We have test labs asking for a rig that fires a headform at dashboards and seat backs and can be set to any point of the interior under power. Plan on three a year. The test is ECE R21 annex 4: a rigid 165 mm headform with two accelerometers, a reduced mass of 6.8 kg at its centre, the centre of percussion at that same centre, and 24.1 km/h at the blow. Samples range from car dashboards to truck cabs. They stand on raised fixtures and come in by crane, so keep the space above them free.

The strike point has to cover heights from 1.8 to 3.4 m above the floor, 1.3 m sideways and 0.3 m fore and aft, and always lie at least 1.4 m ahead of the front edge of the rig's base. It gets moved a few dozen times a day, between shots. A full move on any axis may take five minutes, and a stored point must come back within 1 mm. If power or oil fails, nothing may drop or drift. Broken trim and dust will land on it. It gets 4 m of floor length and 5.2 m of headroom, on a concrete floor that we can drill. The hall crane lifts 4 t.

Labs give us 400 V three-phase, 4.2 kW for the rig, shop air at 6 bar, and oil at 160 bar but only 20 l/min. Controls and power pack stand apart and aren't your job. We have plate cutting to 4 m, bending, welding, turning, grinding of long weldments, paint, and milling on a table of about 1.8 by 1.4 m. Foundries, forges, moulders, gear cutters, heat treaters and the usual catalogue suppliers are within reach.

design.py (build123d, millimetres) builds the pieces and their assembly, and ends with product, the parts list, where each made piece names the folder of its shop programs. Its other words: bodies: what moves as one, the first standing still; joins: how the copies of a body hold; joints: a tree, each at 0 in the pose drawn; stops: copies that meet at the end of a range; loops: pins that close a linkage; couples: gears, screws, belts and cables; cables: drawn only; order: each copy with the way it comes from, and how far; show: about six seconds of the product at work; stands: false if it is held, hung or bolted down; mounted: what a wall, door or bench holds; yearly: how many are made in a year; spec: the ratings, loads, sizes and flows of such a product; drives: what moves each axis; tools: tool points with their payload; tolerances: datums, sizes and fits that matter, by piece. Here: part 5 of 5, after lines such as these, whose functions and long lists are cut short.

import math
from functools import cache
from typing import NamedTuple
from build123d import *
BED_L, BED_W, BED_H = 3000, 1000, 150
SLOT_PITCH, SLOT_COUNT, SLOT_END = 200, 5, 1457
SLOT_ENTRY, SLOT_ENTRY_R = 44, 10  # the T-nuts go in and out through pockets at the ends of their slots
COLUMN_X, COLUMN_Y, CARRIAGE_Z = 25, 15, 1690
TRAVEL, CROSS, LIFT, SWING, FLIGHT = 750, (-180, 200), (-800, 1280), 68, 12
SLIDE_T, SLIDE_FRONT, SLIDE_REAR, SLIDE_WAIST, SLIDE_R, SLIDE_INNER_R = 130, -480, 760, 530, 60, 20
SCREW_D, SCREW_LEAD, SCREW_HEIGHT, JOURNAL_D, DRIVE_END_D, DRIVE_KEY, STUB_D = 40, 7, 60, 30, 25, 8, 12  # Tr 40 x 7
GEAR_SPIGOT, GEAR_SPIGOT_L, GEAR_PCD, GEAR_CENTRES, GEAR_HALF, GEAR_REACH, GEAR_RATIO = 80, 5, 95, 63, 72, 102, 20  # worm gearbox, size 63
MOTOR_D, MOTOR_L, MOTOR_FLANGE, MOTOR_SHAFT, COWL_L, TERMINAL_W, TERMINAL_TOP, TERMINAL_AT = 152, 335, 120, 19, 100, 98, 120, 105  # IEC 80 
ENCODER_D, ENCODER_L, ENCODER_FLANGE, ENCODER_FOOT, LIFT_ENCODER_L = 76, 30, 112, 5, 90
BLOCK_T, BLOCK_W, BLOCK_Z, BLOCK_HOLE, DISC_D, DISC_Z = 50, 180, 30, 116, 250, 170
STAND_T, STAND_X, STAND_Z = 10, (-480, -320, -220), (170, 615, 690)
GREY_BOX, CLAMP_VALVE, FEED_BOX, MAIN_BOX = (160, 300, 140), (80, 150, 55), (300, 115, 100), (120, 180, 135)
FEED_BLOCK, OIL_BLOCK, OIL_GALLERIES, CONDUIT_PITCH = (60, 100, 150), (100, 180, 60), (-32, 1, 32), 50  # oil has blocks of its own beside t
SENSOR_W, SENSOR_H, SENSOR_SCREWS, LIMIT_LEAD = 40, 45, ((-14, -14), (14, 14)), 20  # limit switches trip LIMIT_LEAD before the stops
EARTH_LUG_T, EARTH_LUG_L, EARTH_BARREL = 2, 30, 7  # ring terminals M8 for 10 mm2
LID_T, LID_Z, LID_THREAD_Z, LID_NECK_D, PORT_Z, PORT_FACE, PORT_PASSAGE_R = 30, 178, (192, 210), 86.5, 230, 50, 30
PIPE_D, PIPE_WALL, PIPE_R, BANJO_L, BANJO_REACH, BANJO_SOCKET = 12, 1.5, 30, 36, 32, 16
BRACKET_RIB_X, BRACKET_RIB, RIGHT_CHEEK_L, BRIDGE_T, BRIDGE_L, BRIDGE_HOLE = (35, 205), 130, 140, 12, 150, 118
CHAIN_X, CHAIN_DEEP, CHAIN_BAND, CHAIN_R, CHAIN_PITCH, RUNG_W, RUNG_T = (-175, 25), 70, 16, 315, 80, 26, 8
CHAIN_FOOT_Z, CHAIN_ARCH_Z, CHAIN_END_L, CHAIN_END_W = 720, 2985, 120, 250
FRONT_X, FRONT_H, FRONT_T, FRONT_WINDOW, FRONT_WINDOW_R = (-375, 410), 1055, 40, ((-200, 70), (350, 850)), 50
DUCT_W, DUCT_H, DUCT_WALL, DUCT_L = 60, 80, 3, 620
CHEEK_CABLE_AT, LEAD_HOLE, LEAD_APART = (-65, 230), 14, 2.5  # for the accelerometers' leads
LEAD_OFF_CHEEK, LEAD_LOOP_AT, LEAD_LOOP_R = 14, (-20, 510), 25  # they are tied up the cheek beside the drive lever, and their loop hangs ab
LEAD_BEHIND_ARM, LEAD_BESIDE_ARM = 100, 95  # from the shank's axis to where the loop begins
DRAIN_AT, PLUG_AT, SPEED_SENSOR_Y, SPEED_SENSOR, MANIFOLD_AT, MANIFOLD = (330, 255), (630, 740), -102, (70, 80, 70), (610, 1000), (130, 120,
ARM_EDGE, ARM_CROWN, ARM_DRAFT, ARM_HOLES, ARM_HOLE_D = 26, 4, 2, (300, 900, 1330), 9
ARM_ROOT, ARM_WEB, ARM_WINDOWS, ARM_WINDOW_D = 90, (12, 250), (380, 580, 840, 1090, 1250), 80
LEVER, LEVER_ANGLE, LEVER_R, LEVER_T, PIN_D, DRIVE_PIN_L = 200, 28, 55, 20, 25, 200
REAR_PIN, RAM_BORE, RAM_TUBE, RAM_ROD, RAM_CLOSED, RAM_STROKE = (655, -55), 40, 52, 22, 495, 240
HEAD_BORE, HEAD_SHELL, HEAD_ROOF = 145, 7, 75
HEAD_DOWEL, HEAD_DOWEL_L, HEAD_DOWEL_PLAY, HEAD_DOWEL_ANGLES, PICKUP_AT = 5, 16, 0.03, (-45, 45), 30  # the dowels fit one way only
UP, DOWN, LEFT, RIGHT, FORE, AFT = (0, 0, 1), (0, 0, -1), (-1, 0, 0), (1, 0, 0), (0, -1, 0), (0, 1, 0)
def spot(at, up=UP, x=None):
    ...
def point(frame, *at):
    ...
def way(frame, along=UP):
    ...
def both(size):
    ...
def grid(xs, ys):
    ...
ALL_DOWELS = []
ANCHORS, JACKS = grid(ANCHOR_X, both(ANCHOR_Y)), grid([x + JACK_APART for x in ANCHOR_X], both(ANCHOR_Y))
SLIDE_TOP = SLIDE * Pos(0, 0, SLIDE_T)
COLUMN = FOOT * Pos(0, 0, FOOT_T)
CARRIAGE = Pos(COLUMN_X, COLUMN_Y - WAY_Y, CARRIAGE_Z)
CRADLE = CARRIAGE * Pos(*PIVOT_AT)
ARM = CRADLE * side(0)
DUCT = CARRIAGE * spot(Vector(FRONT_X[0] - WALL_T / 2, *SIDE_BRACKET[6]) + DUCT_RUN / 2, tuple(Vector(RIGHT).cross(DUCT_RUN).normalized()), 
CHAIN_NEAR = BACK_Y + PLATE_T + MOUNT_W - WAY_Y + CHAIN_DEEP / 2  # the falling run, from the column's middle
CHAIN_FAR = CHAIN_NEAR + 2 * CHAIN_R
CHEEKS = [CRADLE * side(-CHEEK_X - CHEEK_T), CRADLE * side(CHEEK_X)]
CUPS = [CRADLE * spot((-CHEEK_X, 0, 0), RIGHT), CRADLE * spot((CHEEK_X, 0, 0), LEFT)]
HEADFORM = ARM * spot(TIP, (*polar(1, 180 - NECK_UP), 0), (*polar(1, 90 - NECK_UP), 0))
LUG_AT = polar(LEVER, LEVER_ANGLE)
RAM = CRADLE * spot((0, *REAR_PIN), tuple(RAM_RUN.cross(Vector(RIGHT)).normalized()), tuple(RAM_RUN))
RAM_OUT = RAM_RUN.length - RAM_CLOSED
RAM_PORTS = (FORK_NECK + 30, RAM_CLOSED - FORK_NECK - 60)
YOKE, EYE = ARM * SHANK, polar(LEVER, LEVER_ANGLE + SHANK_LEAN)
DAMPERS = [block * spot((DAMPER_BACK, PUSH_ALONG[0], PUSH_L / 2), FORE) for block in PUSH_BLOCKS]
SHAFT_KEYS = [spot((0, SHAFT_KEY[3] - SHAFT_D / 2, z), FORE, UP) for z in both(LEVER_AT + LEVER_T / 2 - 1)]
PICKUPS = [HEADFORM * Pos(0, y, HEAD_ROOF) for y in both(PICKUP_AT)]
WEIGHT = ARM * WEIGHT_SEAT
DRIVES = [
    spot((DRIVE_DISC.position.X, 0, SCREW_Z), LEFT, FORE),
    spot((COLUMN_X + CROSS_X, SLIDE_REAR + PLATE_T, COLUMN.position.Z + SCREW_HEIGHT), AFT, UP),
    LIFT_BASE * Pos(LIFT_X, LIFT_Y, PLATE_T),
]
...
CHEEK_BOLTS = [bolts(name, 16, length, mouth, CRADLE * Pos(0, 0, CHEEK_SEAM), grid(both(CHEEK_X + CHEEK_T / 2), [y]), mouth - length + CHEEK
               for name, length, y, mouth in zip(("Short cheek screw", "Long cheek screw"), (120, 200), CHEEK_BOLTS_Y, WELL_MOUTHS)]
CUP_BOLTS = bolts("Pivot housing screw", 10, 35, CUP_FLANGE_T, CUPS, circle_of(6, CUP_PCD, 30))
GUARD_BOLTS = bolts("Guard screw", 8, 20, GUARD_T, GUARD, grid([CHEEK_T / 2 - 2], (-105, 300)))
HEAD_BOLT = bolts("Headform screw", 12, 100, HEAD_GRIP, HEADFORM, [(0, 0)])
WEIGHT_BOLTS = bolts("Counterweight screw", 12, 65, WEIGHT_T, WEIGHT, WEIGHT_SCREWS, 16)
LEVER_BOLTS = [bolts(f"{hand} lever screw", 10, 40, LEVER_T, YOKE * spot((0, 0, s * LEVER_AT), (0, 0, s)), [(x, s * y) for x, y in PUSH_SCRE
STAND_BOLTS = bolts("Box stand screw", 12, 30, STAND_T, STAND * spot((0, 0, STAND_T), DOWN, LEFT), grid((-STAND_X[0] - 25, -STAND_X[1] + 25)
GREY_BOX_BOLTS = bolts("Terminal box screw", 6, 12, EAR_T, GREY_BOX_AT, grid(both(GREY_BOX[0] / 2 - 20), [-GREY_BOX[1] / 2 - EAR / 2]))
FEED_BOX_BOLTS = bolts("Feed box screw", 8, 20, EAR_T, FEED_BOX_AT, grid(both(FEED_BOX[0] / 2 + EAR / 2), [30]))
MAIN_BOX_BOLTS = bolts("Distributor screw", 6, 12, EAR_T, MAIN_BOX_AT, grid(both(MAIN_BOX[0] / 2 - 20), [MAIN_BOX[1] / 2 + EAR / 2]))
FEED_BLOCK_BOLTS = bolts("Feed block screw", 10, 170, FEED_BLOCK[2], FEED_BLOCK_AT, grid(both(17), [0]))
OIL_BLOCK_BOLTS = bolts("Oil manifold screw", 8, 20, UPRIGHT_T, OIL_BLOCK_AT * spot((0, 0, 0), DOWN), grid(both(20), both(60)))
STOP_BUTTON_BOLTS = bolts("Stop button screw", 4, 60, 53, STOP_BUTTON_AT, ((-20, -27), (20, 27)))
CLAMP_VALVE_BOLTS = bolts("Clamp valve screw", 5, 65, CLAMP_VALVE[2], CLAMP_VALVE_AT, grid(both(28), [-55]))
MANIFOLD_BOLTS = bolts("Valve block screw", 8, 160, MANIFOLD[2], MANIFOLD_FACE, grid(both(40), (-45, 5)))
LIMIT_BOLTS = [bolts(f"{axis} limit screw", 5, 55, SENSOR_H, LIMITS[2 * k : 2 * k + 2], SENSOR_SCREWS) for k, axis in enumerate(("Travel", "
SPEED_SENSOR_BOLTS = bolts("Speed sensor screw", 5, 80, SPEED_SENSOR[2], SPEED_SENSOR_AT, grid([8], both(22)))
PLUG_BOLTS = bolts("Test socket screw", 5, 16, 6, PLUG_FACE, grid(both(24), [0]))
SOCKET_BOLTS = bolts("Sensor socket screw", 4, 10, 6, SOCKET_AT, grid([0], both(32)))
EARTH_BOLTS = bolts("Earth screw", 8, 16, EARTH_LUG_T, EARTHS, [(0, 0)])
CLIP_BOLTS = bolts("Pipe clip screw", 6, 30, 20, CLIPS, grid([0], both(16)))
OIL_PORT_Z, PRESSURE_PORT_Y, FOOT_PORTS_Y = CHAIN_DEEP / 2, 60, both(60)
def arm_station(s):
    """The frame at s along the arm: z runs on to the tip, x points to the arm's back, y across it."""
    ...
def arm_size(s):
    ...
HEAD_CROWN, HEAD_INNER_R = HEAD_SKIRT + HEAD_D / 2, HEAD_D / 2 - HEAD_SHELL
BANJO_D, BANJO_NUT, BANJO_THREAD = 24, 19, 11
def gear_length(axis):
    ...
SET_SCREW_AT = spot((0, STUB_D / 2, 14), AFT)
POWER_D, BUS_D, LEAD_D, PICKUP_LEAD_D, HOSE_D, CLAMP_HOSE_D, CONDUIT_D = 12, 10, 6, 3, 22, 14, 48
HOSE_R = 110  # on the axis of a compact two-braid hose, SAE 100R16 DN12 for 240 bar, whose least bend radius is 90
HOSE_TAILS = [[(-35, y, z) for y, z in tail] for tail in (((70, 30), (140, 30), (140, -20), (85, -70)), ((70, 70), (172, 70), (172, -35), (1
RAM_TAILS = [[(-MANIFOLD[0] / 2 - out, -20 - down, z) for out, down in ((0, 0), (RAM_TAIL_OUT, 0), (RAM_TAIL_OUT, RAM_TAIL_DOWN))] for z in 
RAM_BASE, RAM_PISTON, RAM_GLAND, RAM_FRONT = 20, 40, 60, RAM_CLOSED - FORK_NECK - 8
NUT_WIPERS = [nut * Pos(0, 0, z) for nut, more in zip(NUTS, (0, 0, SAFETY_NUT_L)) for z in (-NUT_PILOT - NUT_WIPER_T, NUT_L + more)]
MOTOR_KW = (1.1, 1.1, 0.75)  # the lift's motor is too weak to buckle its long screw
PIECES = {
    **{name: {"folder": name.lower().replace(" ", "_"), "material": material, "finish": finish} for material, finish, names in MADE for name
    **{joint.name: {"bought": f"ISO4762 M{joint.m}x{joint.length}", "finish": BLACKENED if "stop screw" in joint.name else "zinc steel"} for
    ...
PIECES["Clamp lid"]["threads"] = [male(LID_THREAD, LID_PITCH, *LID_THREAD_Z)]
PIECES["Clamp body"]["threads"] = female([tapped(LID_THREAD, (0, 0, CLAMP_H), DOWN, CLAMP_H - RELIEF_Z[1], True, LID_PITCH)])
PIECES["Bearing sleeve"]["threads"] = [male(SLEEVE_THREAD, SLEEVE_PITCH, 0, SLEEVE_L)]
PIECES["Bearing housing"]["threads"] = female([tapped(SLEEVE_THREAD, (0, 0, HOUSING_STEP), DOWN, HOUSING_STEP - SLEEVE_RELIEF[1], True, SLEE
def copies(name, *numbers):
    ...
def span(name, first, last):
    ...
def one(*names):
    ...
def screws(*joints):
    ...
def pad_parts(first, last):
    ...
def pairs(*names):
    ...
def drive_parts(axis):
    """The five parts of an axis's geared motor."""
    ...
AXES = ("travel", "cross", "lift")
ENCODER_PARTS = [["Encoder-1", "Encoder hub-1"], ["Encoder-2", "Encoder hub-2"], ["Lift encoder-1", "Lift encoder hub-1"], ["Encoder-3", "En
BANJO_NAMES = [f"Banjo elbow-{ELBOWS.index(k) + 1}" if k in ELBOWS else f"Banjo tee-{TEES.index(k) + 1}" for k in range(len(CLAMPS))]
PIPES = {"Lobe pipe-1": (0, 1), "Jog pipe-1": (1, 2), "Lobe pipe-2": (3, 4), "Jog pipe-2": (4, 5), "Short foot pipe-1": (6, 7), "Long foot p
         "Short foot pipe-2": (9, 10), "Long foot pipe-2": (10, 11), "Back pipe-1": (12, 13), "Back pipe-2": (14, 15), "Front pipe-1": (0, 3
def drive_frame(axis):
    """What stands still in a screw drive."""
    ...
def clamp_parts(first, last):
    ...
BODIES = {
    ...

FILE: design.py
    "slide": [*one("Slide", "Travel nut plate", "Travel nut", "Cross plate", "Box stand", "Terminal box", "Emergency stop box", "Emergency stop head", "Clamp valve"),
              "Earth lug-2", "Earth screw-2", "Drive nipple-1", *span("Nut wiper", 1, 2), *pad_parts(1, 6), *span("Guide key", 1, 2), *clamp_parts(1, 6), *span("Slide clamp rod", 1, 6), *span("T-nut", 1, 6), *span("Pipe clip", 1, 2), *span("Limit switch", 3, 4), *drive_frame(1),
              *screws(TRAVEL_PLATE_DOWELS, CROSS_PLATE_DOWELS, SLIDE_CLAMP_BOLTS, SLIDE_PAD_BOLTS, SLIDE_KEY_BOLTS, TRAVEL_PLATE_BOLTS, NUT_BOLTS[0], CROSS_PLATE_BOLTS, STAND_BOLTS, GREY_BOX_BOLTS, STOP_BUTTON_BOLTS, CLAMP_VALVE_BOLTS, LIMIT_BOLTS[1], CLIP_BOLTS)],
    "column": [*one("Foot", "Front wall", "Rear wall", "Top plate", "Way plate", "Cross nut", "Lift base", "Left lift cheek", "Right lift cheek", "Lift bridge", "Chain base", "Chain arm", "Chain upright", "Distributor", "Oil manifold", "Energy chain fixed run"),
               *span("Side wall", 1, 2), *span("Diaphragm", 1, 4), *span("Gusset", 1, 4), *pairs("Rear way", "Lift rib"), "Drive nipple-2", *span("Nut wiper", 3, 4), *pad_parts(7, 12), *span("Guide key", 3, 4),
               "Earth lug-3", "Earth screw-3", *span("Column grommet", 1, 2), *clamp_parts(7, 12), *span("Foot clamp rod", 1, 6), *span("T-nut", 7, 12), *span("Limit switch", 5, 6), *drive_frame(2),
               *screws(FOOT_CLAMP_BOLTS, FOOT_PAD_BOLTS, FOOT_KEY_BOLTS, NUT_BOLTS[1], LIFT_BASE_BOLTS, LIFT_BASE_DOWELS, BRIDGE_BOLTS, UPPER_STOPS, OIL_BLOCK_BOLTS, CHAIN_BASE_BOLTS, CHAIN_FOOT_BOLTS, MAIN_BOX_BOLTS, LIMIT_BOLTS[2])],
    "carriage": [*one("Front plate", "Back plate", "Stop lug", "Lift nut plate", "Lift nut", "Side bracket", "Duct", "Chain mount", "Energy chain moving run", "Floor", "Cradle base", "Left lower cheek", "Right lower cheek", "Left upper cheek", "Right upper cheek",
                      "Cradle wall", "Cylinder lug", "Front bar", "Guard", "Valve block", "Accumulator", "Speed sensor", "Test socket", "Sensor socket", "Drain elbow"), ENCODER_PARTS[3][0],
                 *[copy for name in ("Truss", "Truss post", "Truss sole", "Pivot housing", "Pivot bearing outer ring", "Cheek dowel", "Cheek diamond pin", "Wall dowel", "Wall diamond pin") for copy in span(name, 1, 2)],
                 *[copy for name in ("Spacer tube", "Spacer shim", "Tie rod", "Back nut", "Back clamp rod", "Seat washer") for copy in span(name, 1, 4)],
                 "Earth lug-4", "Earth screw-4", "Lead grommet-1", "Lug bush-1", "Banjo bolt-17", "Drive nipple-3", *span("Nut wiper", 5, 6), *span("Front nut", 1, 8), *pad_parts(13, 20), *span("Guide key", 5, 6), *clamp_parts(13, 16),
                 *screws(BACK_CLAMP_BOLTS, FRONT_PAD_BOLTS, BACK_PAD_BOLTS, FRONT_KEY_BOLTS, NUT_BOLTS[2], LIFT_PLATE_BOLTS, POST_BOLTS, SOLE_BOLTS, SIDE_BOLTS, DUCT_BOLTS, MOUNT_BOLTS, CHAIN_HEAD_BOLTS, CRADLE_BOLTS,
                         STOP_LUG_BOLTS, LIFT_PLATE_DOWELS, CRADLE_DOWELS, CHEEK_FOOT_BOLTS, BAR_BOLTS, WALL_BOLTS, *CHEEK_BOLTS, CUP_BOLTS, GUARD_BOLTS, MANIFOLD_BOLTS, SPEED_SENSOR_BOLTS, PLUG_BOLTS, SOCKET_BOLTS, ENCODER_BOLTS[3])],
    "yoke": [*one("Pivot shaft", "Drive pin"), *pairs("Shaft key", "Pivot spacer", "Drive lever", "Push block", "End damper", "Support washer", "Arm bearing inner ring", "Pivot bearing inner ring"),
             ENCODER_PARTS[3][1], "Encoder set screw-4", *screws(*LEVER_BOLTS)],
    "arm": [*one("Arm", "Headform", "Trim sleeve", "Headform plug", "Counterweight", "Counterweight dowel", "Counterweight diamond pin"),
            *pairs("Arm bearing outer ring", "Headform dowel", "Accelerometer"), *screws(HEAD_BOLT, WEIGHT_BOLTS)],
    "cylinder": one("Cylinder barrel", "Fork pin", "Fork nut"),
    "ram": one("Cylinder rod"),

    **{f"{axis} screw": [f"{axis.title()} screw-1", f"Thrust bearing inner ring-{k + 1}", f"Lock nut-{k + 1}", drive_parts(k)[1], f"Hub circlip-{k + 1}",
                         ENCODER_PARTS[k][1], f"Encoder set screw-{k + 1}", *(one("Tail bearing inner ring") if k == 0 else [])] for k, axis in enumerate(AXES)},
    **{f"{axis} rotor": [drive_parts(k)[4]] for k, axis in enumerate(AXES)},
}

# The welds are MAG. The front wall has fillets inside the box, laid before the rear wall goes on; the rear wall is welded from outside in its bevels, and dressed flush.
# The box is stress relieved and flame straightened to 1 mm outside the shop, which is no step of its pieces
# The ways are then set on it within 0.2 on wedges, and stitch welded front and rear in turn, which bows it by less than 0.05. The other welds are fillets.
WELDS = [
    *[(wall, other) for wall in ["Front wall-1", "Rear wall-1", *span("Side wall", 1, 2)] for other in ("Foot-1", "Top plate-1")],
    *[(wall, other) for wall in span("Side wall", 1, 2) for other in ["Front wall-1", "Rear wall-1", *span("Diaphragm", 1, 4)]],
    *[(plate, "Front wall-1") for plate in ["Way plate-1", *span("Diaphragm", 1, 4)]], *[(strip, "Rear wall-1") for strip in span("Rear way", 1, 2)],
    *[(f"Gusset-{k}", other) for k in range(1, 5) for other in ("Foot-1", f"Side wall-{(k + 1) // 2}")],
    *[(plate, "Lift base-1") for plate in [*one("Left lift cheek", "Right lift cheek"), *span("Lift rib", 1, 2)]],
    ("Chain arm-1", "Chain base-1"), ("Chain arm-1", "Chain upright-1"), ("Cylinder lug-1", "Cradle wall-1"),
    *[(f"Truss-{k}", f"Truss {flange}-{k}") for k in (1, 2) for flange in ("post", "sole")],
]
# The dowels of these pieces are driven in from outside; their holes are reamed through all at once, when the pieces are aligned and screwed down
REAMED_TOGETHER = [
    ["Drive disc", "Drive block"], ["Drive block", "Left bed"], ["Drive disc", "Left bed"], ["Tail bracket", "Right bed"], ["Cross plate", "Slide"],
    ["Travel nut plate", "Slide"], ["Lift nut plate", "Front plate"], ["Lift base", "Top plate"], ["Floor", "Cradle base"],
]
# Dowels, bushes, bearings, seals and grommets bring their own interference and are drawn at their nominal sizes
PRESSED = [
    *[(pin, "Left bed-1") for pin in one("Bed dowel", "Bed diamond pin")],
    *[(f"{pin}-{k + 1}", f"{hand} lower cheek-1") for k, hand in enumerate(("Left", "Right")) for pin in ("Cheek dowel", "Cheek diamond pin")],
    *[pair for k, axis in enumerate(AXES) for pair in ((f"Lip seal-{k + 1}", f"Bearing housing-{k + 1}"), (f"Thrust bearing inner ring-{k + 1}", f"{axis.title()} screw-1"))],
    ("Tail bearing inner ring-1", "Travel screw-1"), *[(ring, "Pivot shaft-1") for ring in span("Pivot bearing inner ring", 1, 2)], ("Lug bush-1", "Cylinder lug-1"),
    *[(ring, "Pivot shaft-1") for ring in pairs("Arm bearing inner ring")], *[(ring, "Arm-1") for ring in pairs("Arm bearing outer ring")], *[("Drive pin-1", block) for block in pairs("Push block")],
    *[(dowel, f"{piece}-1") for pins, piece in zip(ALL_DOWELS, ("Left bed", "Right bed", "Slide", "Slide", "Front plate", "Top plate", "Cradle base")) for dowel in screws(pins)],
    *[(pin, "Cradle wall-1") for pin in pairs("Wall dowel", "Wall diamond pin")],
    ("Headform plug-1", "Headform-1"), ("Column grommet-1", "Rear wall-1"), ("Column grommet-2", "Top plate-1"), ("Lead grommet-1", "Right lower cheek-1"),
    *[(dowel, "Arm-1") for dowel in [*span("Headform dowel", 1, 2), *one("Counterweight dowel", "Counterweight diamond pin")]],
]
JOINS = [
    *[[*pair, "weld"] for pair in WELDS], *[[*pair, "press"] for pair in PRESSED],
    *[[f"Anchor cap-{k + 1}", BODIES["bed"][k // len(ANCHORS)], "rests"] for k in range(2 * len(ANCHORS))],
    *[[pipe, BANJO_NAMES[k], "crimp"] for pipe, ends in PIPES.items() for k in ends],  # union nuts draw cutting rings into the pipes, which can be undone
    *[[f"Pad wiper-{k + 1}", f"{piece}-1", "glue"] for k, piece in enumerate(["Slide"] * 6 + ["Foot"] * 6 + ["Front plate"] * 4 + ["Back plate"] * 4)],
    *[[f"Nut wiper-{k + 1}", f"{AXES[k // 2].title()} nut-1", "glue"] for k in range(len(NUT_WIPERS))],
    *[[f"Pivot bearing outer ring-{n}", f"Pivot housing-{n}", "glue"] for n in (1, 2)],  # anaerobic retaining compound of medium strength, so that reversing loads don't make the ring creep
    ["Tail circlip-1", "Tail bracket-1", "snap"], *[[f"Hub circlip-{k + 1}", f"{axis} screw-1", "snap"] for k, axis in enumerate(("Travel", "Cross", "Lift"))],
]


def hinge(name, on, moves, frame, **more):
    return {"name": name, "type": "hinge", "on": on, "moves": moves, "at": point(frame, 0, 0, 0), "axis": way(frame), **more}


def slide(name, on, moves, at, axis, reach):
    return {"name": name, "type": "slide", "on": on, "moves": moves, "at": at, "axis": axis, "range": list(reach)}


CARRIERS, SLIDE_AXES = ("bed", "slide", "column", "carriage"), (RIGHT, AFT, UP)
TRAVEL_RANGE = (-TRAVEL - COLUMN_X, TRAVEL - COLUMN_X)
JOINTS = [
    slide("travel", "bed", "slide", (COLUMN_X, 0, BED_H), RIGHT, TRAVEL_RANGE),
    slide("cross", "slide", "column", point(SLIDE_TOP, 0, COLUMN_Y, 0), AFT, CROSS),
    slide("lift", "column", "carriage", point(CARRIAGE, 0, 0, FRONT_H / 2), UP, LIFT),
    hinge("swing", "carriage", "yoke", ARM, range=[0, SWING]),
    hinge("flight", "yoke", "arm", ARM, range=[0, FLIGHT]),  # with the yoke at home, the arm's weight lays it back on the blocks
    hinge("cylinder tilt", "carriage", "cylinder", CRADLE * spot((0, *REAR_PIN), RIGHT)),
    slide("stroke", "cylinder", "ram", point(RAM, RAM_CLOSED, 0, 0), way(RAM, RIGHT), (-RAM_OUT, RAM_STROKE - RAM_OUT)),
    *[hinge(f"{axis} screw", CARRIERS[k], f"{axis} screw", DRIVES[k]) for k, axis in enumerate(AXES)],
    *[hinge(f"{axis} rotor", CARRIERS[k], f"{axis} rotor", MOTORS[k]) for k, axis in enumerate(AXES)],
]
COUPLES = [
    *[{"follows": f"{axis} screw", "drive": axis, "ratio": -360 / SCREW_LEAD * Vector(way(DRIVES[k])).dot(Vector(SLIDE_AXES[k])), "between": [f"{axis.title()} screw-1", f"{axis.title()} nut-1"], "unit": True} for k, axis in enumerate(AXES)],
    *[{"follows": f"{axis} rotor", "drive": f"{axis} screw", "ratio": GEAR_RATIO, "between": [drive_parts(k)[4], drive_parts(k)[1]], "unit": True} for k, axis in enumerate(AXES)],
]

# Motors at 1400 rpm, worm 70 %, screw 33 %, which locks itself. The lift needs 16 kN; its screw would buckle at 40 kN, and its inverter gives half torque downward.
# The yoke brings the headform to 24.1 km/h, and the servo valve brakes it short of the sample; the arm strikes in free flight, with 152 J.
# If it meets nothing, the two dampers take that energy. The rod side sees 230 bar at most, and the shock valves open before that.
OIL_BAR = 160
THRUSTS = [round(9550 * kw / 1400 * GEAR_RATIO * 0.7 * 0.33 * 2 * math.pi / SCREW_LEAD) * 1000 for kw in MOTOR_KW]
FEED = round(1400 / 60 / GEAR_RATIO * SCREW_LEAD, 1)
PULL_TORQUE, PUSH_TORQUE = (round(OIL_BAR / 10 * math.pi / 4 * square * lever, -2) for square, lever in ((RAM_BORE**2 - RAM_ROD**2, 0.14), (RAM_BORE**2, LEVER / 1000)))


def put(names, come=UP, travel=60):
    return {"put": [names] if isinstance(names, str) else names, "from": come, "travel": travel}


def start(name):
    return {"put": [name]}


def group(name, steps, come, travel):
    return [{"group": name, "steps": steps}, put(f"@{name}", come, travel)]


def fasten(*joints, first=0, count=None, further=0):
    steps = {}
    for joint in joints:
        for k, seat in list(enumerate(joint.seats))[first : count and first + count]:
            steps.setdefault((tuple(round(v, 6) for v in way(seat)), joint.length + joint.sunk + 5 + further), []).append(f"{joint.name}-{k + 1}")
    return [put(names, come, travel) for (come, travel), names in steps.items()]


def drive_in(pins):
    return put(screws(pins), way(pins.seats[0]), pins.length + 20)


def fit_pads(first, last, joint):
    come = way(PADS[first - 1])
    return [put(span("Way pad", first, last), come), *fasten(joint), put(span("Pad wiper", first, last), come), put(span("Pad nipple", first, last), way(PADS[first - 1], DOWN), 20)]


def round_corner(names, *moves):
    return {"put": names, "path": list(moves)}


def fit_encoder(k):
    return [put(ENCODER_PARTS[k], way(ENCODERS[k])), *fasten(ENCODER_BOLTS[k]), put(f"Encoder set screw-{k + 1}", way(ENCODERS[k] * SET_SCREW_AT), 80)]


def fit_drive(axis):
    out, n, reach, further = way(DRIVES[axis]), axis + 1, gear_length(axis) + 60, (2 * BLOCK_T, 0, BRACKET_RIB)[axis]
    return [
        *group(f"{AXES[axis]} housing", [start(f"Bearing housing-{n}"), put(f"Lip seal-{n}", out, 80), put(f"Drive nipple-{n + 3}", way(DRIVES[axis] * HOUSING_NIPPLE), 20)], out, reach),
        *[step for k in (0, 2) for step in fasten(HOUSING_BOLTS[axis], first=k, count=2, further=further)],
        put([f"Thrust bearing outer ring-{n}", f"Thrust bearing inner ring-{n}"], out, reach), put(f"Lock nut-{n}", out, reach), put(f"Bearing sleeve-{n}", out, reach),
        put(drive_parts(axis), out, reach), *fasten(GEAR_BOLTS[axis], further=further), put(f"Hub circlip-{n}", out), *fit_encoder(axis),
    ]


def screw_steps(axis):
    """The nut gets its wipers, and is turned on from the screw's free end."""
    name, nut = AXES[axis].title(), NUTS[axis]
    wipers = [put(f"Nut wiper-{2 * axis + 1}", way(nut, DOWN), 20), put(f"Nut wiper-{2 * axis + 2}", way(nut), 20)]
    return [start(f"{name} screw-1"), *group(f"{AXES[axis]} nut", [start(f"{name} nut-1"), *wipers], way(DRIVES[axis], DOWN), SCREW_LENGTHS[axis])]


def fit_clamps(first, last, joint):
    out = way(CLAMPS[first - 1])
    steps = [*[put(span(name, first, last), out, 340) for name in ("Thrust washer", "Disc spring stack", "Clamp body", "Clamp flange")], *fasten(joint)]
    for n in range(first, last + 1):
        steps += group(f"piston {n}", [start(f"Clamp piston-{n}"), put(f"Piston seal-{n}", out, 140)], out, 230)
        steps += group(f"lid {n}", [start(f"Clamp lid-{n}"), put(f"Lid seal-{n}", way(CLAMPS[n - 1], DOWN), 15), put(f"Stem seal-{n}", way(CLAMPS[n - 1], DOWN), 20)], out, 160)
    return steps + [put(span("Clamp nut", first, last), out)]


def fit_line(first, last):
    """A row of banjos is put on its pipes, offered to the clamps and bolted."""
    run, out = tuple((PIPE_ENDS[first + 1] - PIPE_ENDS[first]).normalized()), way(BANJOS[first])
    steps = [start(BANJO_NAMES[first])]
    for k in range(first, last):
        steps += [put(next(pipe for pipe, ends in PIPES.items() if ends == (k, k + 1)), run, 25), put(BANJO_NAMES[k + 1], run, 25)]
    return [*group(f"line {first + 1}", steps, out, 15), put(span("Banjo bolt", first + 1, last + 1), out)]


def lower_cheek_group(hand):
    name, inward = ("Left", "Right")[hand], way(CUPS[hand])
    return [start(f"{name} lower cheek-1"), put(f"Pivot housing-{hand + 1}", inward), *fasten(CUP_BOLTS, first=6 * hand, count=6), put([f"Cheek dowel-{hand + 1}", f"Cheek diamond pin-{hand + 1}"])]


def fit_yoke_side(hand):
    n, come = hand + 1, (LEFT, RIGHT)[hand]
    lever = [start(f"Drive lever-{n}"), put(f"Push block-{n}", (RIGHT, LEFT)[hand]), *fasten(LEVER_BOLTS[hand]), put(f"End damper-{n}", way(DAMPERS[hand]), 20)]
    return [put([f"Arm bearing outer ring-{n}", f"Arm bearing inner ring-{n}"], come, 160), put(f"Support washer-{n}", come, 160), put(f"Shaft key-{n}", way(YOKE * SHAFT_KEYS[hand]), 10),
            *group(f"lever {n}", lever, come, 210), put(f"Pivot spacer-{n}", come, 160), put([f"Pivot bearing outer ring-{n}", f"Pivot bearing inner ring-{n}"], come, 160)]


ARM_STEPS = [
    start("Arm-1"), put("Pivot shaft-1", RIGHT, 260), *fit_yoke_side(0), *fit_yoke_side(1), put(span("Headform dowel", 1, 2), way(HEADFORM)),
    *group("head", [start("Headform-1"), put(pairs("Accelerometer"), way(HEADFORM, DOWN), 100), put("Trim sleeve-1", way(HEADFORM, DOWN), 100)], way(HEADFORM), 30),
    *fasten(HEAD_BOLT), put("Headform plug-1", way(HEADFORM)),
    put(one("Counterweight dowel", "Counterweight diamond pin"), way(WEIGHT)), put("Counterweight-1", way(WEIGHT)), *fasten(WEIGHT_BOLTS),
]
CRADLE_STEPS = [
    start("Cradle base-1"), *group("left cheek", lower_cheek_group(0), UP, 30), *fasten(CHEEK_FOOT_BOLTS, count=5),
    *group("cradle wall", [start("Cradle wall-1"), put("Cylinder lug-1", FORE), put(["Lug bush-1", "Wall dowel-2", "Wall diamond pin-2"], RIGHT), put(one("Wall dowel", "Wall diamond pin"), LEFT)], RIGHT, 30), *fasten(WALL_BOLTS, count=4), put("Front bar-1"), *fasten(BAR_BOLTS),
    put("Left upper cheek-1"), put(span("Seat washer", 1, 2), UP, 220), *fasten(*CHEEK_BOLTS, count=1),
    *group("valves", [start("Valve block-1"), put("Accumulator-1", DOWN)], RIGHT, 30), *fasten(MANIFOLD_BOLTS),
    *group("arm", ARM_STEPS, RIGHT, 60), {**round_corner(one("Cylinder barrel", "Cylinder rod"), (0, 0, 95), (250, 0, 0)), "turn": {"at": point(RAM, 0, 0, 0), "axis": LEFT, "angle": 35}},
    put("Fork pin-1", RIGHT, 100), round_corner(one("Fork nut"), (-35, 0, 0), (0, 0, 70), (250, 0, 0)), put("Drive pin-1", RIGHT, DRIVE_PIN_L + 10),
    *group("right cheek", lower_cheek_group(1), RIGHT, 130), *fasten(CHEEK_FOOT_BOLTS, first=5, count=5), *fasten(WALL_BOLTS, first=4, count=4),
    put("Right upper cheek-1"), put(span("Seat washer", 3, 4), UP, 220), *fasten(*CHEEK_BOLTS, first=1, count=1), *fit_encoder(3),
    put("Speed sensor-1", way(SPEED_SENSOR_AT)), *fasten(SPEED_SENSOR_BOLTS),
]
WELDMENT_STEPS = [
    start("Foot-1"), put("Front wall-1"), put("Side wall-1", LEFT), put(span("Diaphragm", 1, 4), AFT), put("Side wall-2", RIGHT), put("Rear wall-1", AFT, 100), put("Top plate-1"),
    put(span("Gusset", 1, 4)), put("Way plate-1", FORE), put(span("Rear way", 1, 2), AFT),
]
# The bed's halves are joined on trestles, then levelled, grouted and anchored. Each bracket is aligned to its screw before its dowels are reamed and driven in.
# A crane holds the front plate until the tie rods are tight
# The clamp rods go into their T-nuts with thread lock, and the lock nuts are turned with a slotted tube key
ORDER = [
    start("Left bed-1"), put(one("Bed dowel", "Bed diamond pin"), RIGHT), put("Right bed-1", RIGHT), *fasten(JOINT_BOLTS), put(span("Levelling screw", 1, 12), DOWN), put(span("Anchor cap", 1, 12)),
    *[round_corner([f"T-nut-{k + 1}"], (math.copysign(SLOT_END - SLOT_ENTRY / 2, nut.position.X) - nut.position.X, 0, 0), (0, 0, 60)) for k, nut in enumerate(T_NUTS[:6])],
    *group("slide", [start("Slide-1"), *fit_pads(1, 6, SLIDE_PAD_BOLTS), put(span("Guide key", 1, 2), DOWN), *fasten(SLIDE_KEY_BOLTS),
                     put("Travel nut plate-1", LEFT), *fasten(TRAVEL_PLATE_BOLTS), *[put(copies("T-nut", 7 + k, 10 + k), AFT, 1020) for k in range(3)]], UP, 60),
    *group("travel screw", screw_steps(0), LEFT, 2000), *fasten(NUT_BOLTS[0]),
    put("Drive block-1", LEFT, 320), put("Drive disc-1", LEFT, 260), *fasten(DISC_BOLTS), drive_in(DISC_DOWELS), drive_in(TRAVEL_PLATE_DOWELS), *fit_drive(0),
    put("Tail bracket-1", RIGHT), *fasten(TAIL_SCREWS), put(one("Tail bearing outer ring", "Tail bearing inner ring"), RIGHT), put("Tail circlip-1", RIGHT), drive_in(TAIL_DOWELS),
    *group("column", [*WELDMENT_STEPS, *fit_pads(7, 12, FOOT_PAD_BOLTS), put(span("Guide key", 3, 4), DOWN), *fasten(FOOT_KEY_BOLTS, UPPER_STOPS)], UP, 60),
    *group("cross screw", screw_steps(1), AFT, 260), *fasten(NUT_BOLTS[1]), put("Cross plate-1", AFT, 260), *fasten(CROSS_PLATE_BOLTS), *fit_drive(1), drive_in(CROSS_PLATE_DOWELS),
    put(span("Slide clamp rod", 1, 6), UP, 200), *fit_clamps(1, 6, SLIDE_CLAMP_BOLTS), put(span("Foot clamp rod", 1, 6), UP, 160), *fit_clamps(7, 12, FOOT_CLAMP_BOLTS),
    *fit_line(0, 2), *fit_line(3, 5), put("Front pipe-1", FORE, 30), put(span("Pipe clip", 1, 2), FORE), *fasten(CLIP_BOLTS), *fit_line(6, 8), *fit_line(9, 11),
    *group("front plate", [start("Front plate-1"), *fit_pads(13, 16, FRONT_PAD_BOLTS), put([*span("Guide key", 5, 6), "Stop lug-1"], AFT), *fasten(FRONT_KEY_BOLTS, STOP_LUG_BOLTS)], FORE, 80),
    put(span("Tie rod", 1, 4) + span("Back clamp rod", 1, 4), AFT, 100), put(span("Front nut", 1, 8), FORE), put(span("Spacer tube", 1, 4), AFT, 700), put(span("Spacer shim", 1, 4), AFT, 80),
    *group("back plate", [start("Back plate-1"), *fit_pads(17, 20, BACK_PAD_BOLTS), put("Chain mount-1", AFT), *fasten(MOUNT_BOLTS)], AFT, 380),
    put(span("Back nut", 1, 4), AFT), *fit_clamps(13, 16, BACK_CLAMP_BOLTS), *fit_line(12, 13), *fit_line(14, 15),
    *group("lift screw", [*screw_steps(2), put("Lift nut plate-1", UP, 1900), *fasten(NUT_BOLTS[2])], FORE, 100), *fasten(LIFT_PLATE_BOLTS), drive_in(LIFT_PLATE_DOWELS),
    *group("lift bracket", [start("Lift base-1"), put(one("Left lift cheek", "Right lift cheek")), put(span("Lift rib", 1, 2), DOWN)], UP, 500), *fasten(LIFT_BASE_BOLTS),
    drive_in(LIFT_BASE_DOWELS), *fit_drive(2), *[put(f"Drive nipple-{k + 1}", way(nut * NUT_NIPPLE), 20) for k, nut in enumerate(NUTS)],
    put("Lift bridge-1", UP, 160), *fasten(BRIDGE_BOLTS),
    *[step for n in (1, 2) for step in group(f"truss {n}", [start(f"Truss-{n}"), put(f"Truss post-{n}", AFT), put(f"Truss sole-{n}", DOWN)], FORE, 30)], *fasten(POST_BOLTS),
    put("Floor-1", FORE, 80), *fasten(SOLE_BOLTS), put("Side bracket-1", LEFT), *fasten(SIDE_BOLTS), put("Duct-1", way(DUCT)), *fasten(DUCT_BOLTS),
    *group("cradle", CRADLE_STEPS, FORE, 900), *fasten(CRADLE_BOLTS), drive_in(CRADLE_DOWELS), put("Guard-1", FORE, 140), *fasten(GUARD_BOLTS),
    put("Sensor socket-1", RIGHT), put(one("Test socket", "Drain elbow"), LEFT), put("Banjo bolt-17", LEFT), *fasten(SOCKET_BOLTS, PLUG_BOLTS),
    put(span("Limit switch", 1, 2) + span("Limit switch", 5, 6), AFT), put(span("Limit switch", 3, 4)), *fasten(*LIMIT_BOLTS),
    put([*span("Earth lug", 1, 4), "Column grommet-1"], AFT, 25), *fasten(EARTH_BOLTS), put("Column grommet-2", UP, 25), put("Lead grommet-1", LEFT, 25),
    *group("box stand", [start("Box stand-1"), put("Terminal box-1", AFT), put("Clamp valve-1", FORE), *fasten(GREY_BOX_BOLTS, CLAMP_VALVE_BOLTS),
                         put(one("Emergency stop box", "Emergency stop head"), AFT), *fasten(STOP_BUTTON_BOLTS)], AFT, 80), *fasten(STAND_BOLTS),
    *group("chain bracket", [start("Chain base-1"), put("Chain arm-1", AFT), put("Chain upright-1", AFT), put(one("Distributor", "Oil manifold"), FORE), *fasten(MAIN_BOX_BOLTS, OIL_BLOCK_BOLTS)], AFT, 40), *fasten(CHAIN_BASE_BOLTS, further=100),
    put(one("Energy chain fixed run", "Energy chain moving run"), UP, 140), *fasten(CHAIN_FOOT_BOLTS, CHAIN_HEAD_BOLTS, further=100), put(one("Feed box", "Feed block"), AFT), *fasten(FEED_BOX_BOLTS, FEED_BLOCK_BOLTS),
]

# The control cabinet with its main switch, breakers and fuses, the power pack, and the fence with its interlocked doors are left out
# Supply, from the cabinet and the power pack through the keyed sockets of the feed box and the ports of the feed block:
#   400 V 3~ from three inverters: travel and cross motor (2.6 A rated, 4 A peak) and lift motor (1.9 A, 2.9 A), by cables of 4 x 1.5 + 2 x 0.75 mm2.
#     The two thin cores feed each motor's brake, 24 V 1 A, from its inverter's brake output. The thick cores include the earth.
#     Each inverter limits its motor's current and heat, and starts only when the pressure switch reports the clamps released.
#     Bed, slide, column and carriage each have an earth lead on a bare face.
#   24 V 10 A, with the field bus: the travel encoder and limits on the feed box; the lift encoder and limits on the distributor;
#     the cross encoder and limits, the clamp valve (1.3 A) with its pressure switch, and the emergency stop on the terminal box;
#     the servo valve (2 A), the swing encoder and the speed sensor on the valve block's bus node; the test socket by its trigger cable.
#   The two accelerometers are fed by the recorder that is plugged into the sensor socket.
#   Oil, 160 bar, by the oil manifold, apart from all terminals: the valve block with its accumulator, and the clamp valve, which releases all sixteen clamps.
#   The emergency stop has two channels of its own cores in the bus cable. It opens the inverters' contactor and the valve supply:
#     the brakes drop in, the clamps close, the load-holding valves shut and the accumulator is dumped.
RUBBER, PALE_SHEATH, GREEN_YELLOW = "black rubber", "#b9b6a8 plastic", "#8fae2a plastic"


def cable(d, finish, radius=0, **legs):
    """A cable along the corners of its legs, one leg a body; it bends at a corner's fourth number, at radius, or at four diameters."""
    bodies, corners, radii = zip(*[(body, Vector(*tuple(corner)[:3]), (*corner, radius or 4 * d)[3]) for body, leg in legs.items() for corner in leg])
    runs = [b - a for a, b in zip(corners, corners[1:])]
    ideal = [0, *[r * math.tan(math.radians(a.get_angle(b)) / 2) for r, a, b in zip(radii[1:], runs, runs[1:])], 0]
    share = [min(1, 0.98 * run.length / max(a + b, 1)) for run, a, b in zip(runs, ideal, ideal[1:])]
    cuts = [0, *[cut * min(a, b) for cut, a, b in zip(ideal[1:], share, share[1:])], 0]
    through = []
    for k, run in enumerate(runs):
        heading = run.normalized()
        ends = [(bodies[k], corners[k] + heading * cuts[k]), (bodies[k + 1], corners[k + 1] - heading * cuts[k + 1])]
        through += [[body, [round(v, 1) for v in at], [round(v, 4) for v in heading]] for body, at in ends[run.length - cuts[k] - cuts[k + 1] < d and 0 < k < len(runs) - 1 :]]
    return {"d": d, "finish": finish, "through": through}


def lead_out(frame, at, along, length):
    """A cable's first two corners: where it leaves a fitting, and the end of its straight."""
    return [point(frame, *at), point(frame, *(Vector(at) + Vector(along) * length))]


def lead_in(*where):
    return lead_out(*where)[::-1]


def into_feed_box(y, z, hand=-1):
    x = FEED_BOX_AT.position.X + hand * FEED_BOX[0] / 2
    return [(x + hand * 120, y, z), (x, y, z)]


BOX_LEFT, BOX_FRONT = MAIN_BOX_AT.position.X - MAIN_BOX[0] / 2, MAIN_BOX_AT.position.Y - MAIN_BOX[2]
BOX_FLOOR, BOX_ROOF = (MAIN_BOX_AT.position.Z + z for z in both(MAIN_BOX[1] / 2))
PRESSURE_X, TANK_X, RELEASE_X = (OIL_BLOCK_AT.position.X + x for x in OIL_GALLERIES)
CHAIN_Y, OIL_FRONT = COLUMN_Y + CHAIN_FAR, OIL_BLOCK_AT.position.Y - OIL_BLOCK[2]
GREY_FLOOR, GREY_RIGHT = STAND_Z[2] - GREY_BOX[1], COLUMN_X + STAND_X[1]
VALVE_Y, VALVE_FLOOR = SLIDE_REAR - CLAMP_VALVE[2] / 2, CLAMP_VALVE_AT.position.Z - CLAMP_VALVE[1] / 2
FOOT_HOSE_OUT, VALVE_LOOP_Z = 60, 330
FOOT_HOSE_Y = PIPE_ENDS[8].Y + BANJO_REACH + FOOT_HOSE_OUT
FLOOR_LOOP = [(-985, 600, 75), (-1190, 615, 230), (-1205, 690, 530), (-1030, 805, 735), (-700, 925, 790), (-330, OIL_FRONT, 820)]


def conduit(aft, out):
    """One of the four conduits that roll along behind the bed: motors and bus in front, pressure and return behind them."""
    first, last = (FEED_BLOCK_AT.position.X - FEED_BLOCK[0] / 2, OIL_BLOCK_AT.position.X - OIL_BLOCK[0] / 2) if aft > 0 else (into_feed_box(0, 0)[1][0], BOX_LEFT)
    line = [Vector(p) for p in ((first, 600, 75), into_feed_box(600, 75)[0], *FLOOR_LOOP, (last, OIL_FRONT, 820))]
    normals = [Vector(AFT).cross(b - a).normalized() for a, b in zip([line[0], *line], [*line[1:], line[-1]])]
    corners = [p + Vector(0, aft, 0) + normal * out for p, normal in zip(line, normals)]
    return cable(CONDUIT_D, RUBBER, 500, bed=corners[:2], slide=corners[2:6], column=corners[6:])


def over_chain(x):
    """From the distributor or the oil manifold up the chain, over its arch and down to the carriage."""
    return [(x, CHAIN_Y, BOX_ROOF), *[(x, COLUMN_Y + y, COLUMN.position.Z + CHAIN_ARCH_Z + CHAIN_R, CHAIN_R) for y in (CHAIN_FAR, CHAIN_NEAR)]]


def from_oil_front(x, y, length):
    return lead_out(OIL_BLOCK_AT, (x, y, OIL_BLOCK[2]), UP, length)


def to_clamp_valve(x, z, *start):
    """The hose steps aside above the cross gearbox, and hangs in a loop beside it."""
    down_x, y = start[-1][:2]
    return cable(CLAMP_HOSE_D, RUBBER, column=[*start, (down_x, y, z), (x, y, z), (x, y, VALVE_LOOP_Z)], slide=[(x, VALVE_Y, VALVE_LOOP_Z), (x, VALVE_Y, VALVE_FLOOR)])

def pickup_lead(hand):
    """The left lead runs down the outside of the arm between two of its holes, the right one inside."""
    def on_arm(s, aside):
        return point(ARM * Pos(0, 0, aside) * arm_station(s), 0, 0, 0)

    off, (_, low, high) = both(LEAD_APART)[hand], ARM_HOLES
    outside = [on_arm(s, -arm_size(s)[1] / 2 - 3) for s in (high, 1260, 1200, 1140, 980, low)]
    middle = [on_arm(s, PICKUP_AT) for s in (high, 1200, 980)] if hand else [on_arm(high, -PICKUP_AT), *outside, on_arm(low, -PICKUP_AT)]
    window = ARM * arm_station(ARM_WINDOWS[0])
    round_back = [*lead_out(window, (0, -off, 0), RIGHT, LEAD_BEHIND_ARM - off), point(window, LEAD_BEHIND_ARM - off, off - LEAD_BESIDE_ARM, 0)]
    return cable(PICKUP_LEAD_D, (PALE_SHEATH, RUBBER)[not hand], 10, arm=[*lead_out(PICKUPS[hand], (0, 0, -16), DOWN, HEAD_ROOF + 30), *middle, *round_back],
                 carriage=[(*point(CHEEKS[1], LEAD_LOOP_AT[0] + off, LEAD_LOOP_AT[1] - 2 * off, -LEAD_OFF_CHEEK), LEAD_LOOP_R - off),
                           *lead_out(CHEEKS[1], (CHEEK_CABLE_AT[0] + off, CHEEK_CABLE_AT[1], -LEAD_OFF_CHEEK), UP, LEAD_OFF_CHEEK + 128), *lead_in(SOCKET_AT, (off, 0, 0), DOWN, 60)])


LOOP_X = -380  # the lines hang in a wide loop between the back clamps


def through_duct(x, drop, y, across, height):
    """Out of the chain, round a loop and up behind the carriage, and forward through the duct."""
    return [(x, COLUMN_Y + CHAIN_NEAR, drop), (LOOP_X, y, drop), (-205, y, 2700), point(DUCT, DUCT_L / 2 + 170, across, height), point(DUCT, height / 2 - DUCT_L / 2 - 95, across, height)]


def open_tee(k, hand, length):
    return lead_in(BANJOS[k], (hand * BANJO_REACH, 0, BANJO_L / 2), (hand, 0, 0), length)


def to_ram(k):
    return lead_in(RAM, (RAM_PORTS[k], 0, RAM_TUBE / 2 + 12), UP, 150)


def on_block(x, y, z, along, length):
    return lead_out(MANIFOLD_FACE, (x, y, z), along, length)


def from_earth(k, length):
    return lead_out(EARTHS[k], (EARTH_LUG_L, 0, EARTH_BARREL / 2 + 0.5), RIGHT, length)


TERMINALS = (TERMINAL_TOP - 28, 0, TERMINAL_AT)
CABLES = [
    *[conduit(aft, out) for aft, out in grid(both(CONDUIT_PITCH / 2), both(CONDUIT_PITCH / 2))],
    # Travel motor, encoder and limits
    cable(POWER_D, PALE_SHEATH, 70, bed=[*lead_out(MOTORS[0], Vector(TERMINALS) + Vector(0, TERMINAL_W / 2, -20), AFT, 70), (-1600, -160, 14), (-1600, 525, 14), (-200, 525, 14), *into_feed_box(525, 30)]),
    cable(LEAD_D, RUBBER, bed=[*lead_out(ENCODERS[0], (-ENCODER_D / 2, 0, 18), LEFT, 42), (-1620, 100, 190), (-1570, 150, 8), (-1570, 510, 8), (-200, 510, 8), *into_feed_box(510, 30)]),
    cable(LEAD_D, RUBBER, bed=[*lead_out(Pos(LIMITS[0].position), (0, 20, -SENSOR_W / 2), DOWN, 48), *into_feed_box(BED_W / 2 + 20, 60)]),
    cable(LEAD_D, RUBBER, bed=[*lead_out(Pos(LIMITS[1].position), (0, 20, -SENSOR_W / 2), DOWN, 98), (600, BED_W / 2 + 20, 10), *into_feed_box(BED_W / 2 + 20, 60, 1)]),
    # Cross motor, bus to the terminal box, cross encoder and limits, clamp valve, emergency stop
    cable(POWER_D, RUBBER, 70, column=[(82, 1160, BOX_FLOOR), (82, 1160, 400)], slide=[(215, 1130, 400), *lead_in(MOTORS[1], Vector(TERMINALS) + Vector(0, -TERMINAL_W / 2, 0), FORE, 130)]),
    cable(BUS_D, RUBBER, 70, column=[(55, 1160, BOX_FLOOR), (55, 1160, 290)], slide=[(-330, 890, 290), (-330, 890, GREY_FLOOR)]),
    cable(LEAD_D, RUBBER, slide=[*lead_out(ENCODERS[1], (-ENCODER_D / 2, 0, 18), LEFT, 170), (-360, 890, 242), (-360, 890, GREY_FLOOR)]),
    cable(LEAD_D, RUBBER, slide=[*lead_out(LIMITS[2], (0, SENSOR_W / 2, 20), AFT, 80), (300, 823, 230), (-390, 823, 230), (-390, 823, GREY_FLOOR)]),
    cable(LEAD_D, RUBBER, slide=[*lead_out(LIMITS[3], (0, SENSOR_W / 2, 20), AFT, 468), (300, 833, 230), (-420, 833, 230), (-420, 833, GREY_FLOOR)]),
    cable(LEAD_D, RUBBER, slide=[*lead_out(CLAMP_VALVE_AT, (-14, 45, CLAMP_VALVE[2] / 2 - 22), DOWN, 60), (GREY_RIGHT, VALVE_Y + 82, STAND_Z[1] + 15)]),
    cable(LEAD_D, RUBBER, slide=[*lead_out(STOP_BUTTON_AT, (0, -34, 30), FORE, 50), point(STOP_BUTTON_AT, 0, -84, 0)]),
    # Clamp oil: pressure and tank line to the valve, its outlet back to the oil manifold, and on to the slide, the foot and the carriage
    to_clamp_valve(-265, 660, *from_oil_front(OIL_GALLERIES[0], PRESSURE_PORT_Y, 90)),
    to_clamp_valve(-243, 640, (TANK_X, CHAIN_Y, BOX_FLOOR)),
    to_clamp_valve(-221, 615, (RELEASE_X, CHAIN_Y, BOX_FLOOR)),
    cable(CLAMP_HOSE_D, RUBBER, slide=[*lead_out(CLAMP_VALVE_AT, (-CLAMP_VALVE[0] / 2, -50, CLAMP_VALVE[2] / 2), LEFT, 120), (-570, VALVE_Y, 440), *open_tee(2, -1, 70)]),
    *[cable(CLAMP_HOSE_D, RUBBER, column=[*from_oil_front(OIL_GALLERIES[2], y, OIL_FRONT - FOOT_HOSE_Y - 150), (x, FOOT_HOSE_Y, z), (x, FOOT_HOSE_Y, PIPE_ENDS[k].Z), *open_tee(k, 1, FOOT_HOSE_OUT)])
      for k, x, y, z in zip((8, 11), (-150, 85), FOOT_PORTS_Y, (760, 880))],
    cable(CLAMP_HOSE_D, RUBBER, column=over_chain(RELEASE_X), carriage=[(RELEASE_X, COLUMN_Y + CHAIN_NEAR, 2420), (-225, 650, 2420), (-225, 650, 2742), *open_tee(13, -1, 90)]),
    cable(CLAMP_HOSE_D, RUBBER, carriage=[*open_tee(12, -1, 80)[::-1], *open_tee(14, -1, 80)]),
    # Lift motor, encoder and limits; the first two rise inside the column between two grommets
    cable(POWER_D, RUBBER, column=[(17, BOX_FRONT, 770), (17, 145, 770), (57, 145, 1000), (57, 145, 4320), (320, 100, 4320), *lead_in(MOTORS[2], Vector(TERMINALS) + Vector(0, TERMINAL_W / 2, 0), AFT, 98)]),
    cable(LEAD_D, RUBBER, column=[(-7, BOX_FRONT, 770), (-7, 145, 770), (33, 145, 1000), (33, 145, 4320), (125, -150, 4480), *lead_in(ENCODERS[2], (0, ENCODER_FLANGE / 2, 55), AFT, 60)]),
    cable(LEAD_D, RUBBER, column=[(60, BOX_FRONT, 760), (60, 400, 760), *lead_in(LIMITS[4], (0, -SENSOR_W / 2, 20), FORE, 47)]),
    cable(LEAD_D, RUBBER, column=[(-15, BOX_FRONT, 800), (-15, 300, 800), (-15, 300, 3800), *lead_in(LIMITS[5], (0, -SENSOR_W / 2, 6), FORE, 60)]),
    # Pressure, return, bus and trigger to the cradle
    *[cable(HOSE_D, RUBBER, HOSE_R, column=over_chain(x), carriage=[*through_duct(x, drop, y, across, 58), *lead_in(MANIFOLD_FACE, tail[3], (Vector(tail[3]) - Vector(tail[2])).normalized(), 50)])
      for (x, drop, y, across), tail in zip(((PRESSURE_X, 2100, 455, -13), (TANK_X, 2065, 505, 13)), HOSE_TAILS)],
    cable(BUS_D, RUBBER, column=over_chain(-15), carriage=[*through_duct(-15, 2030, 525, 20, 30), (-280, -470, 2900), *on_block(30, 112, 55, DOWN, 150)[::-1]]),
    cable(LEAD_D, RUBBER, column=over_chain(0), carriage=[*through_duct(0, 2010, 545, 23, 12), (-310, -470, 2880), *lead_in(PLUG_FACE, (0, 70, 19), AFT, 70)]),
    # Cylinder hoses, swing encoder, speed sensor, leak oil, accelerometers
    *[cable(HOSE_D, RUBBER, HOSE_R, carriage=on_block(*tail[-1], FORE, 470), cylinder=to_ram(k)) for k, tail in enumerate(RAM_TAILS)],
    cable(LEAD_D, RUBBER, 80, carriage=[*on_block(-50, 40, MANIFOLD[2], UP, 60), (150, -715, 3070), (190, -765, 2873), (200, -860, 2695), (188, -1000, 2200), *lead_in(ENCODERS[3], (27, 27, 18), (1, 1, 0), 50)]),
    cable(LEAD_D, RUBBER, carriage=[*on_block(-MANIFOLD[0] / 2, 30, 12, LEFT, 40), (-142, -1120, 2510), *lead_in(SPEED_SENSOR_AT, (42, SPEED_SENSOR[1] / 2 - 5, 25), AFT, 50)]),
    cable(BUS_D, RUBBER, carriage=lead_out(DRAIN, (0, 0, -BANJO_THREAD), DOWN, 100), cylinder=lead_in(RAM, (RAM_FRONT - 25, -RAM_TUBE / 2, 0), FORE, 66)),
    pickup_lead(0), pickup_lead(1),
    # Earth leads of bed, slide, column and carriage
    cable(LEAD_D, GREEN_YELLOW, bed=from_earth(0, 50)),
    cable(LEAD_D, GREEN_YELLOW, slide=[*from_earth(1, 50), (-305, 830, 335), (-305, 830, GREY_FLOOR)]),
    cable(LEAD_D, GREEN_YELLOW, column=[*from_earth(2, 30), (25, 900, 745), (25, BOX_FRONT, 745)]),
    cable(LEAD_D, GREEN_YELLOW, column=over_chain(20), carriage=[(20, COLUMN_Y + CHAIN_NEAR, EARTHS[3].position.Z), *from_earth(3, 50)[::-1]]),
]

product = {
    "name": "Three-axis head impact positioning rig",
    "yearly": 3,
    "pieces": PIECES,
    "bodies": BODIES,
    "joins": JOINS,
    "joints": JOINTS,
    "stops": [
        {"joint": "travel", "at": TRAVEL_RANGE[0], "between": ["Guide key-1", "Left bed-1"]}, {"joint": "travel", "at": TRAVEL_RANGE[1], "between": ["Guide key-2", "Right bed-1"]},
        {"joint": "cross", "at": CROSS[0], "between": ["Guide key-4", "Slide-1"]}, {"joint": "cross", "at": CROSS[1], "between": ["Guide key-3", "Slide-1"]},
        {"joint": "lift", "at": LIFT[0], "between": ["Stop lug-1", "Way plate-1"]}, {"joint": "lift", "at": LIFT[1], "between": ["Front plate-1", "Upper stop screw-1"]},
        {"joint": "flight", "at": 0, "between": ["Arm-1", "Push block-1"]}, {"joint": "flight", "at": FLIGHT, "between": ["Arm-1", "End damper-1"]},
    ],
    "loops": [{"between": ["ram", "yoke"], "at": point(ARM, *LUG_AT, 0), "axis": RIGHT}],
    "couples": COUPLES,
    "drives": [
        *[{"joint": axis, "by": [drive_parts(k)[2], drive_parts(k)[4]], "rated": THRUSTS[k], "peak": 1.5 * THRUSTS[k], "speed": FEED, "brake": True} for k, axis in enumerate(AXES)],
        {"joint": "swing", "by": one("Cylinder barrel", "Cylinder rod"), "rated": PULL_TORQUE, "peak": PUSH_TORQUE, "speed": 310, "brake": True},  # its brake is the pair of load-holding valves
    ],
    "tools": [{"on": "Headform-1", "at": point(HEADFORM, 0, 0, HEAD_CROWN), "payload_kg": 6.8}],  # the rated impact mass, which arm and headform make up by themselves
    "cables": CABLES,
    "order": ORDER,
    "tolerances": {"together": REAMED_TOGETHER},
    "show": [
        {"move": {"travel": -400, "lift": -400}, "seconds": 1.8},
        {"move": {"cross": -150}, "seconds": 0.9},
        {"move": {"swing": SWING}, "seconds": 0.4},
        {"move": {"flight": FLIGHT}, "seconds": 0.1},
        {"move": {"swing": 0}, "seconds": 1.1},
        {"move": {"flight": 0}, "seconds": 0.3},
        {"move": {"travel": 0, "cross": 0, "lift": 0}, "seconds": 1.8},
    ],
    "stands": False,
    "mounted": one("Left bed", "Right bed"),  # by twelve floor anchors, which belong to the building and aren't drawn
    "spec": {
        "grams": 7500000, "volts": 400, "watts": 4200,
        "loads": [{"in": "Clamp body-1", "bar": OIL_BAR}],
        "flows": [{"of": "oil", "bar": OIL_BAR, "in": point(BANJOS[2], 2 - BANJO_SOCKET, 0, BANJO_L / 2), "out": point(CLAMPS[5], PORT_PASSAGE_R + 2, 0, LID_Z - 5), "bore": 4}],
    },
}
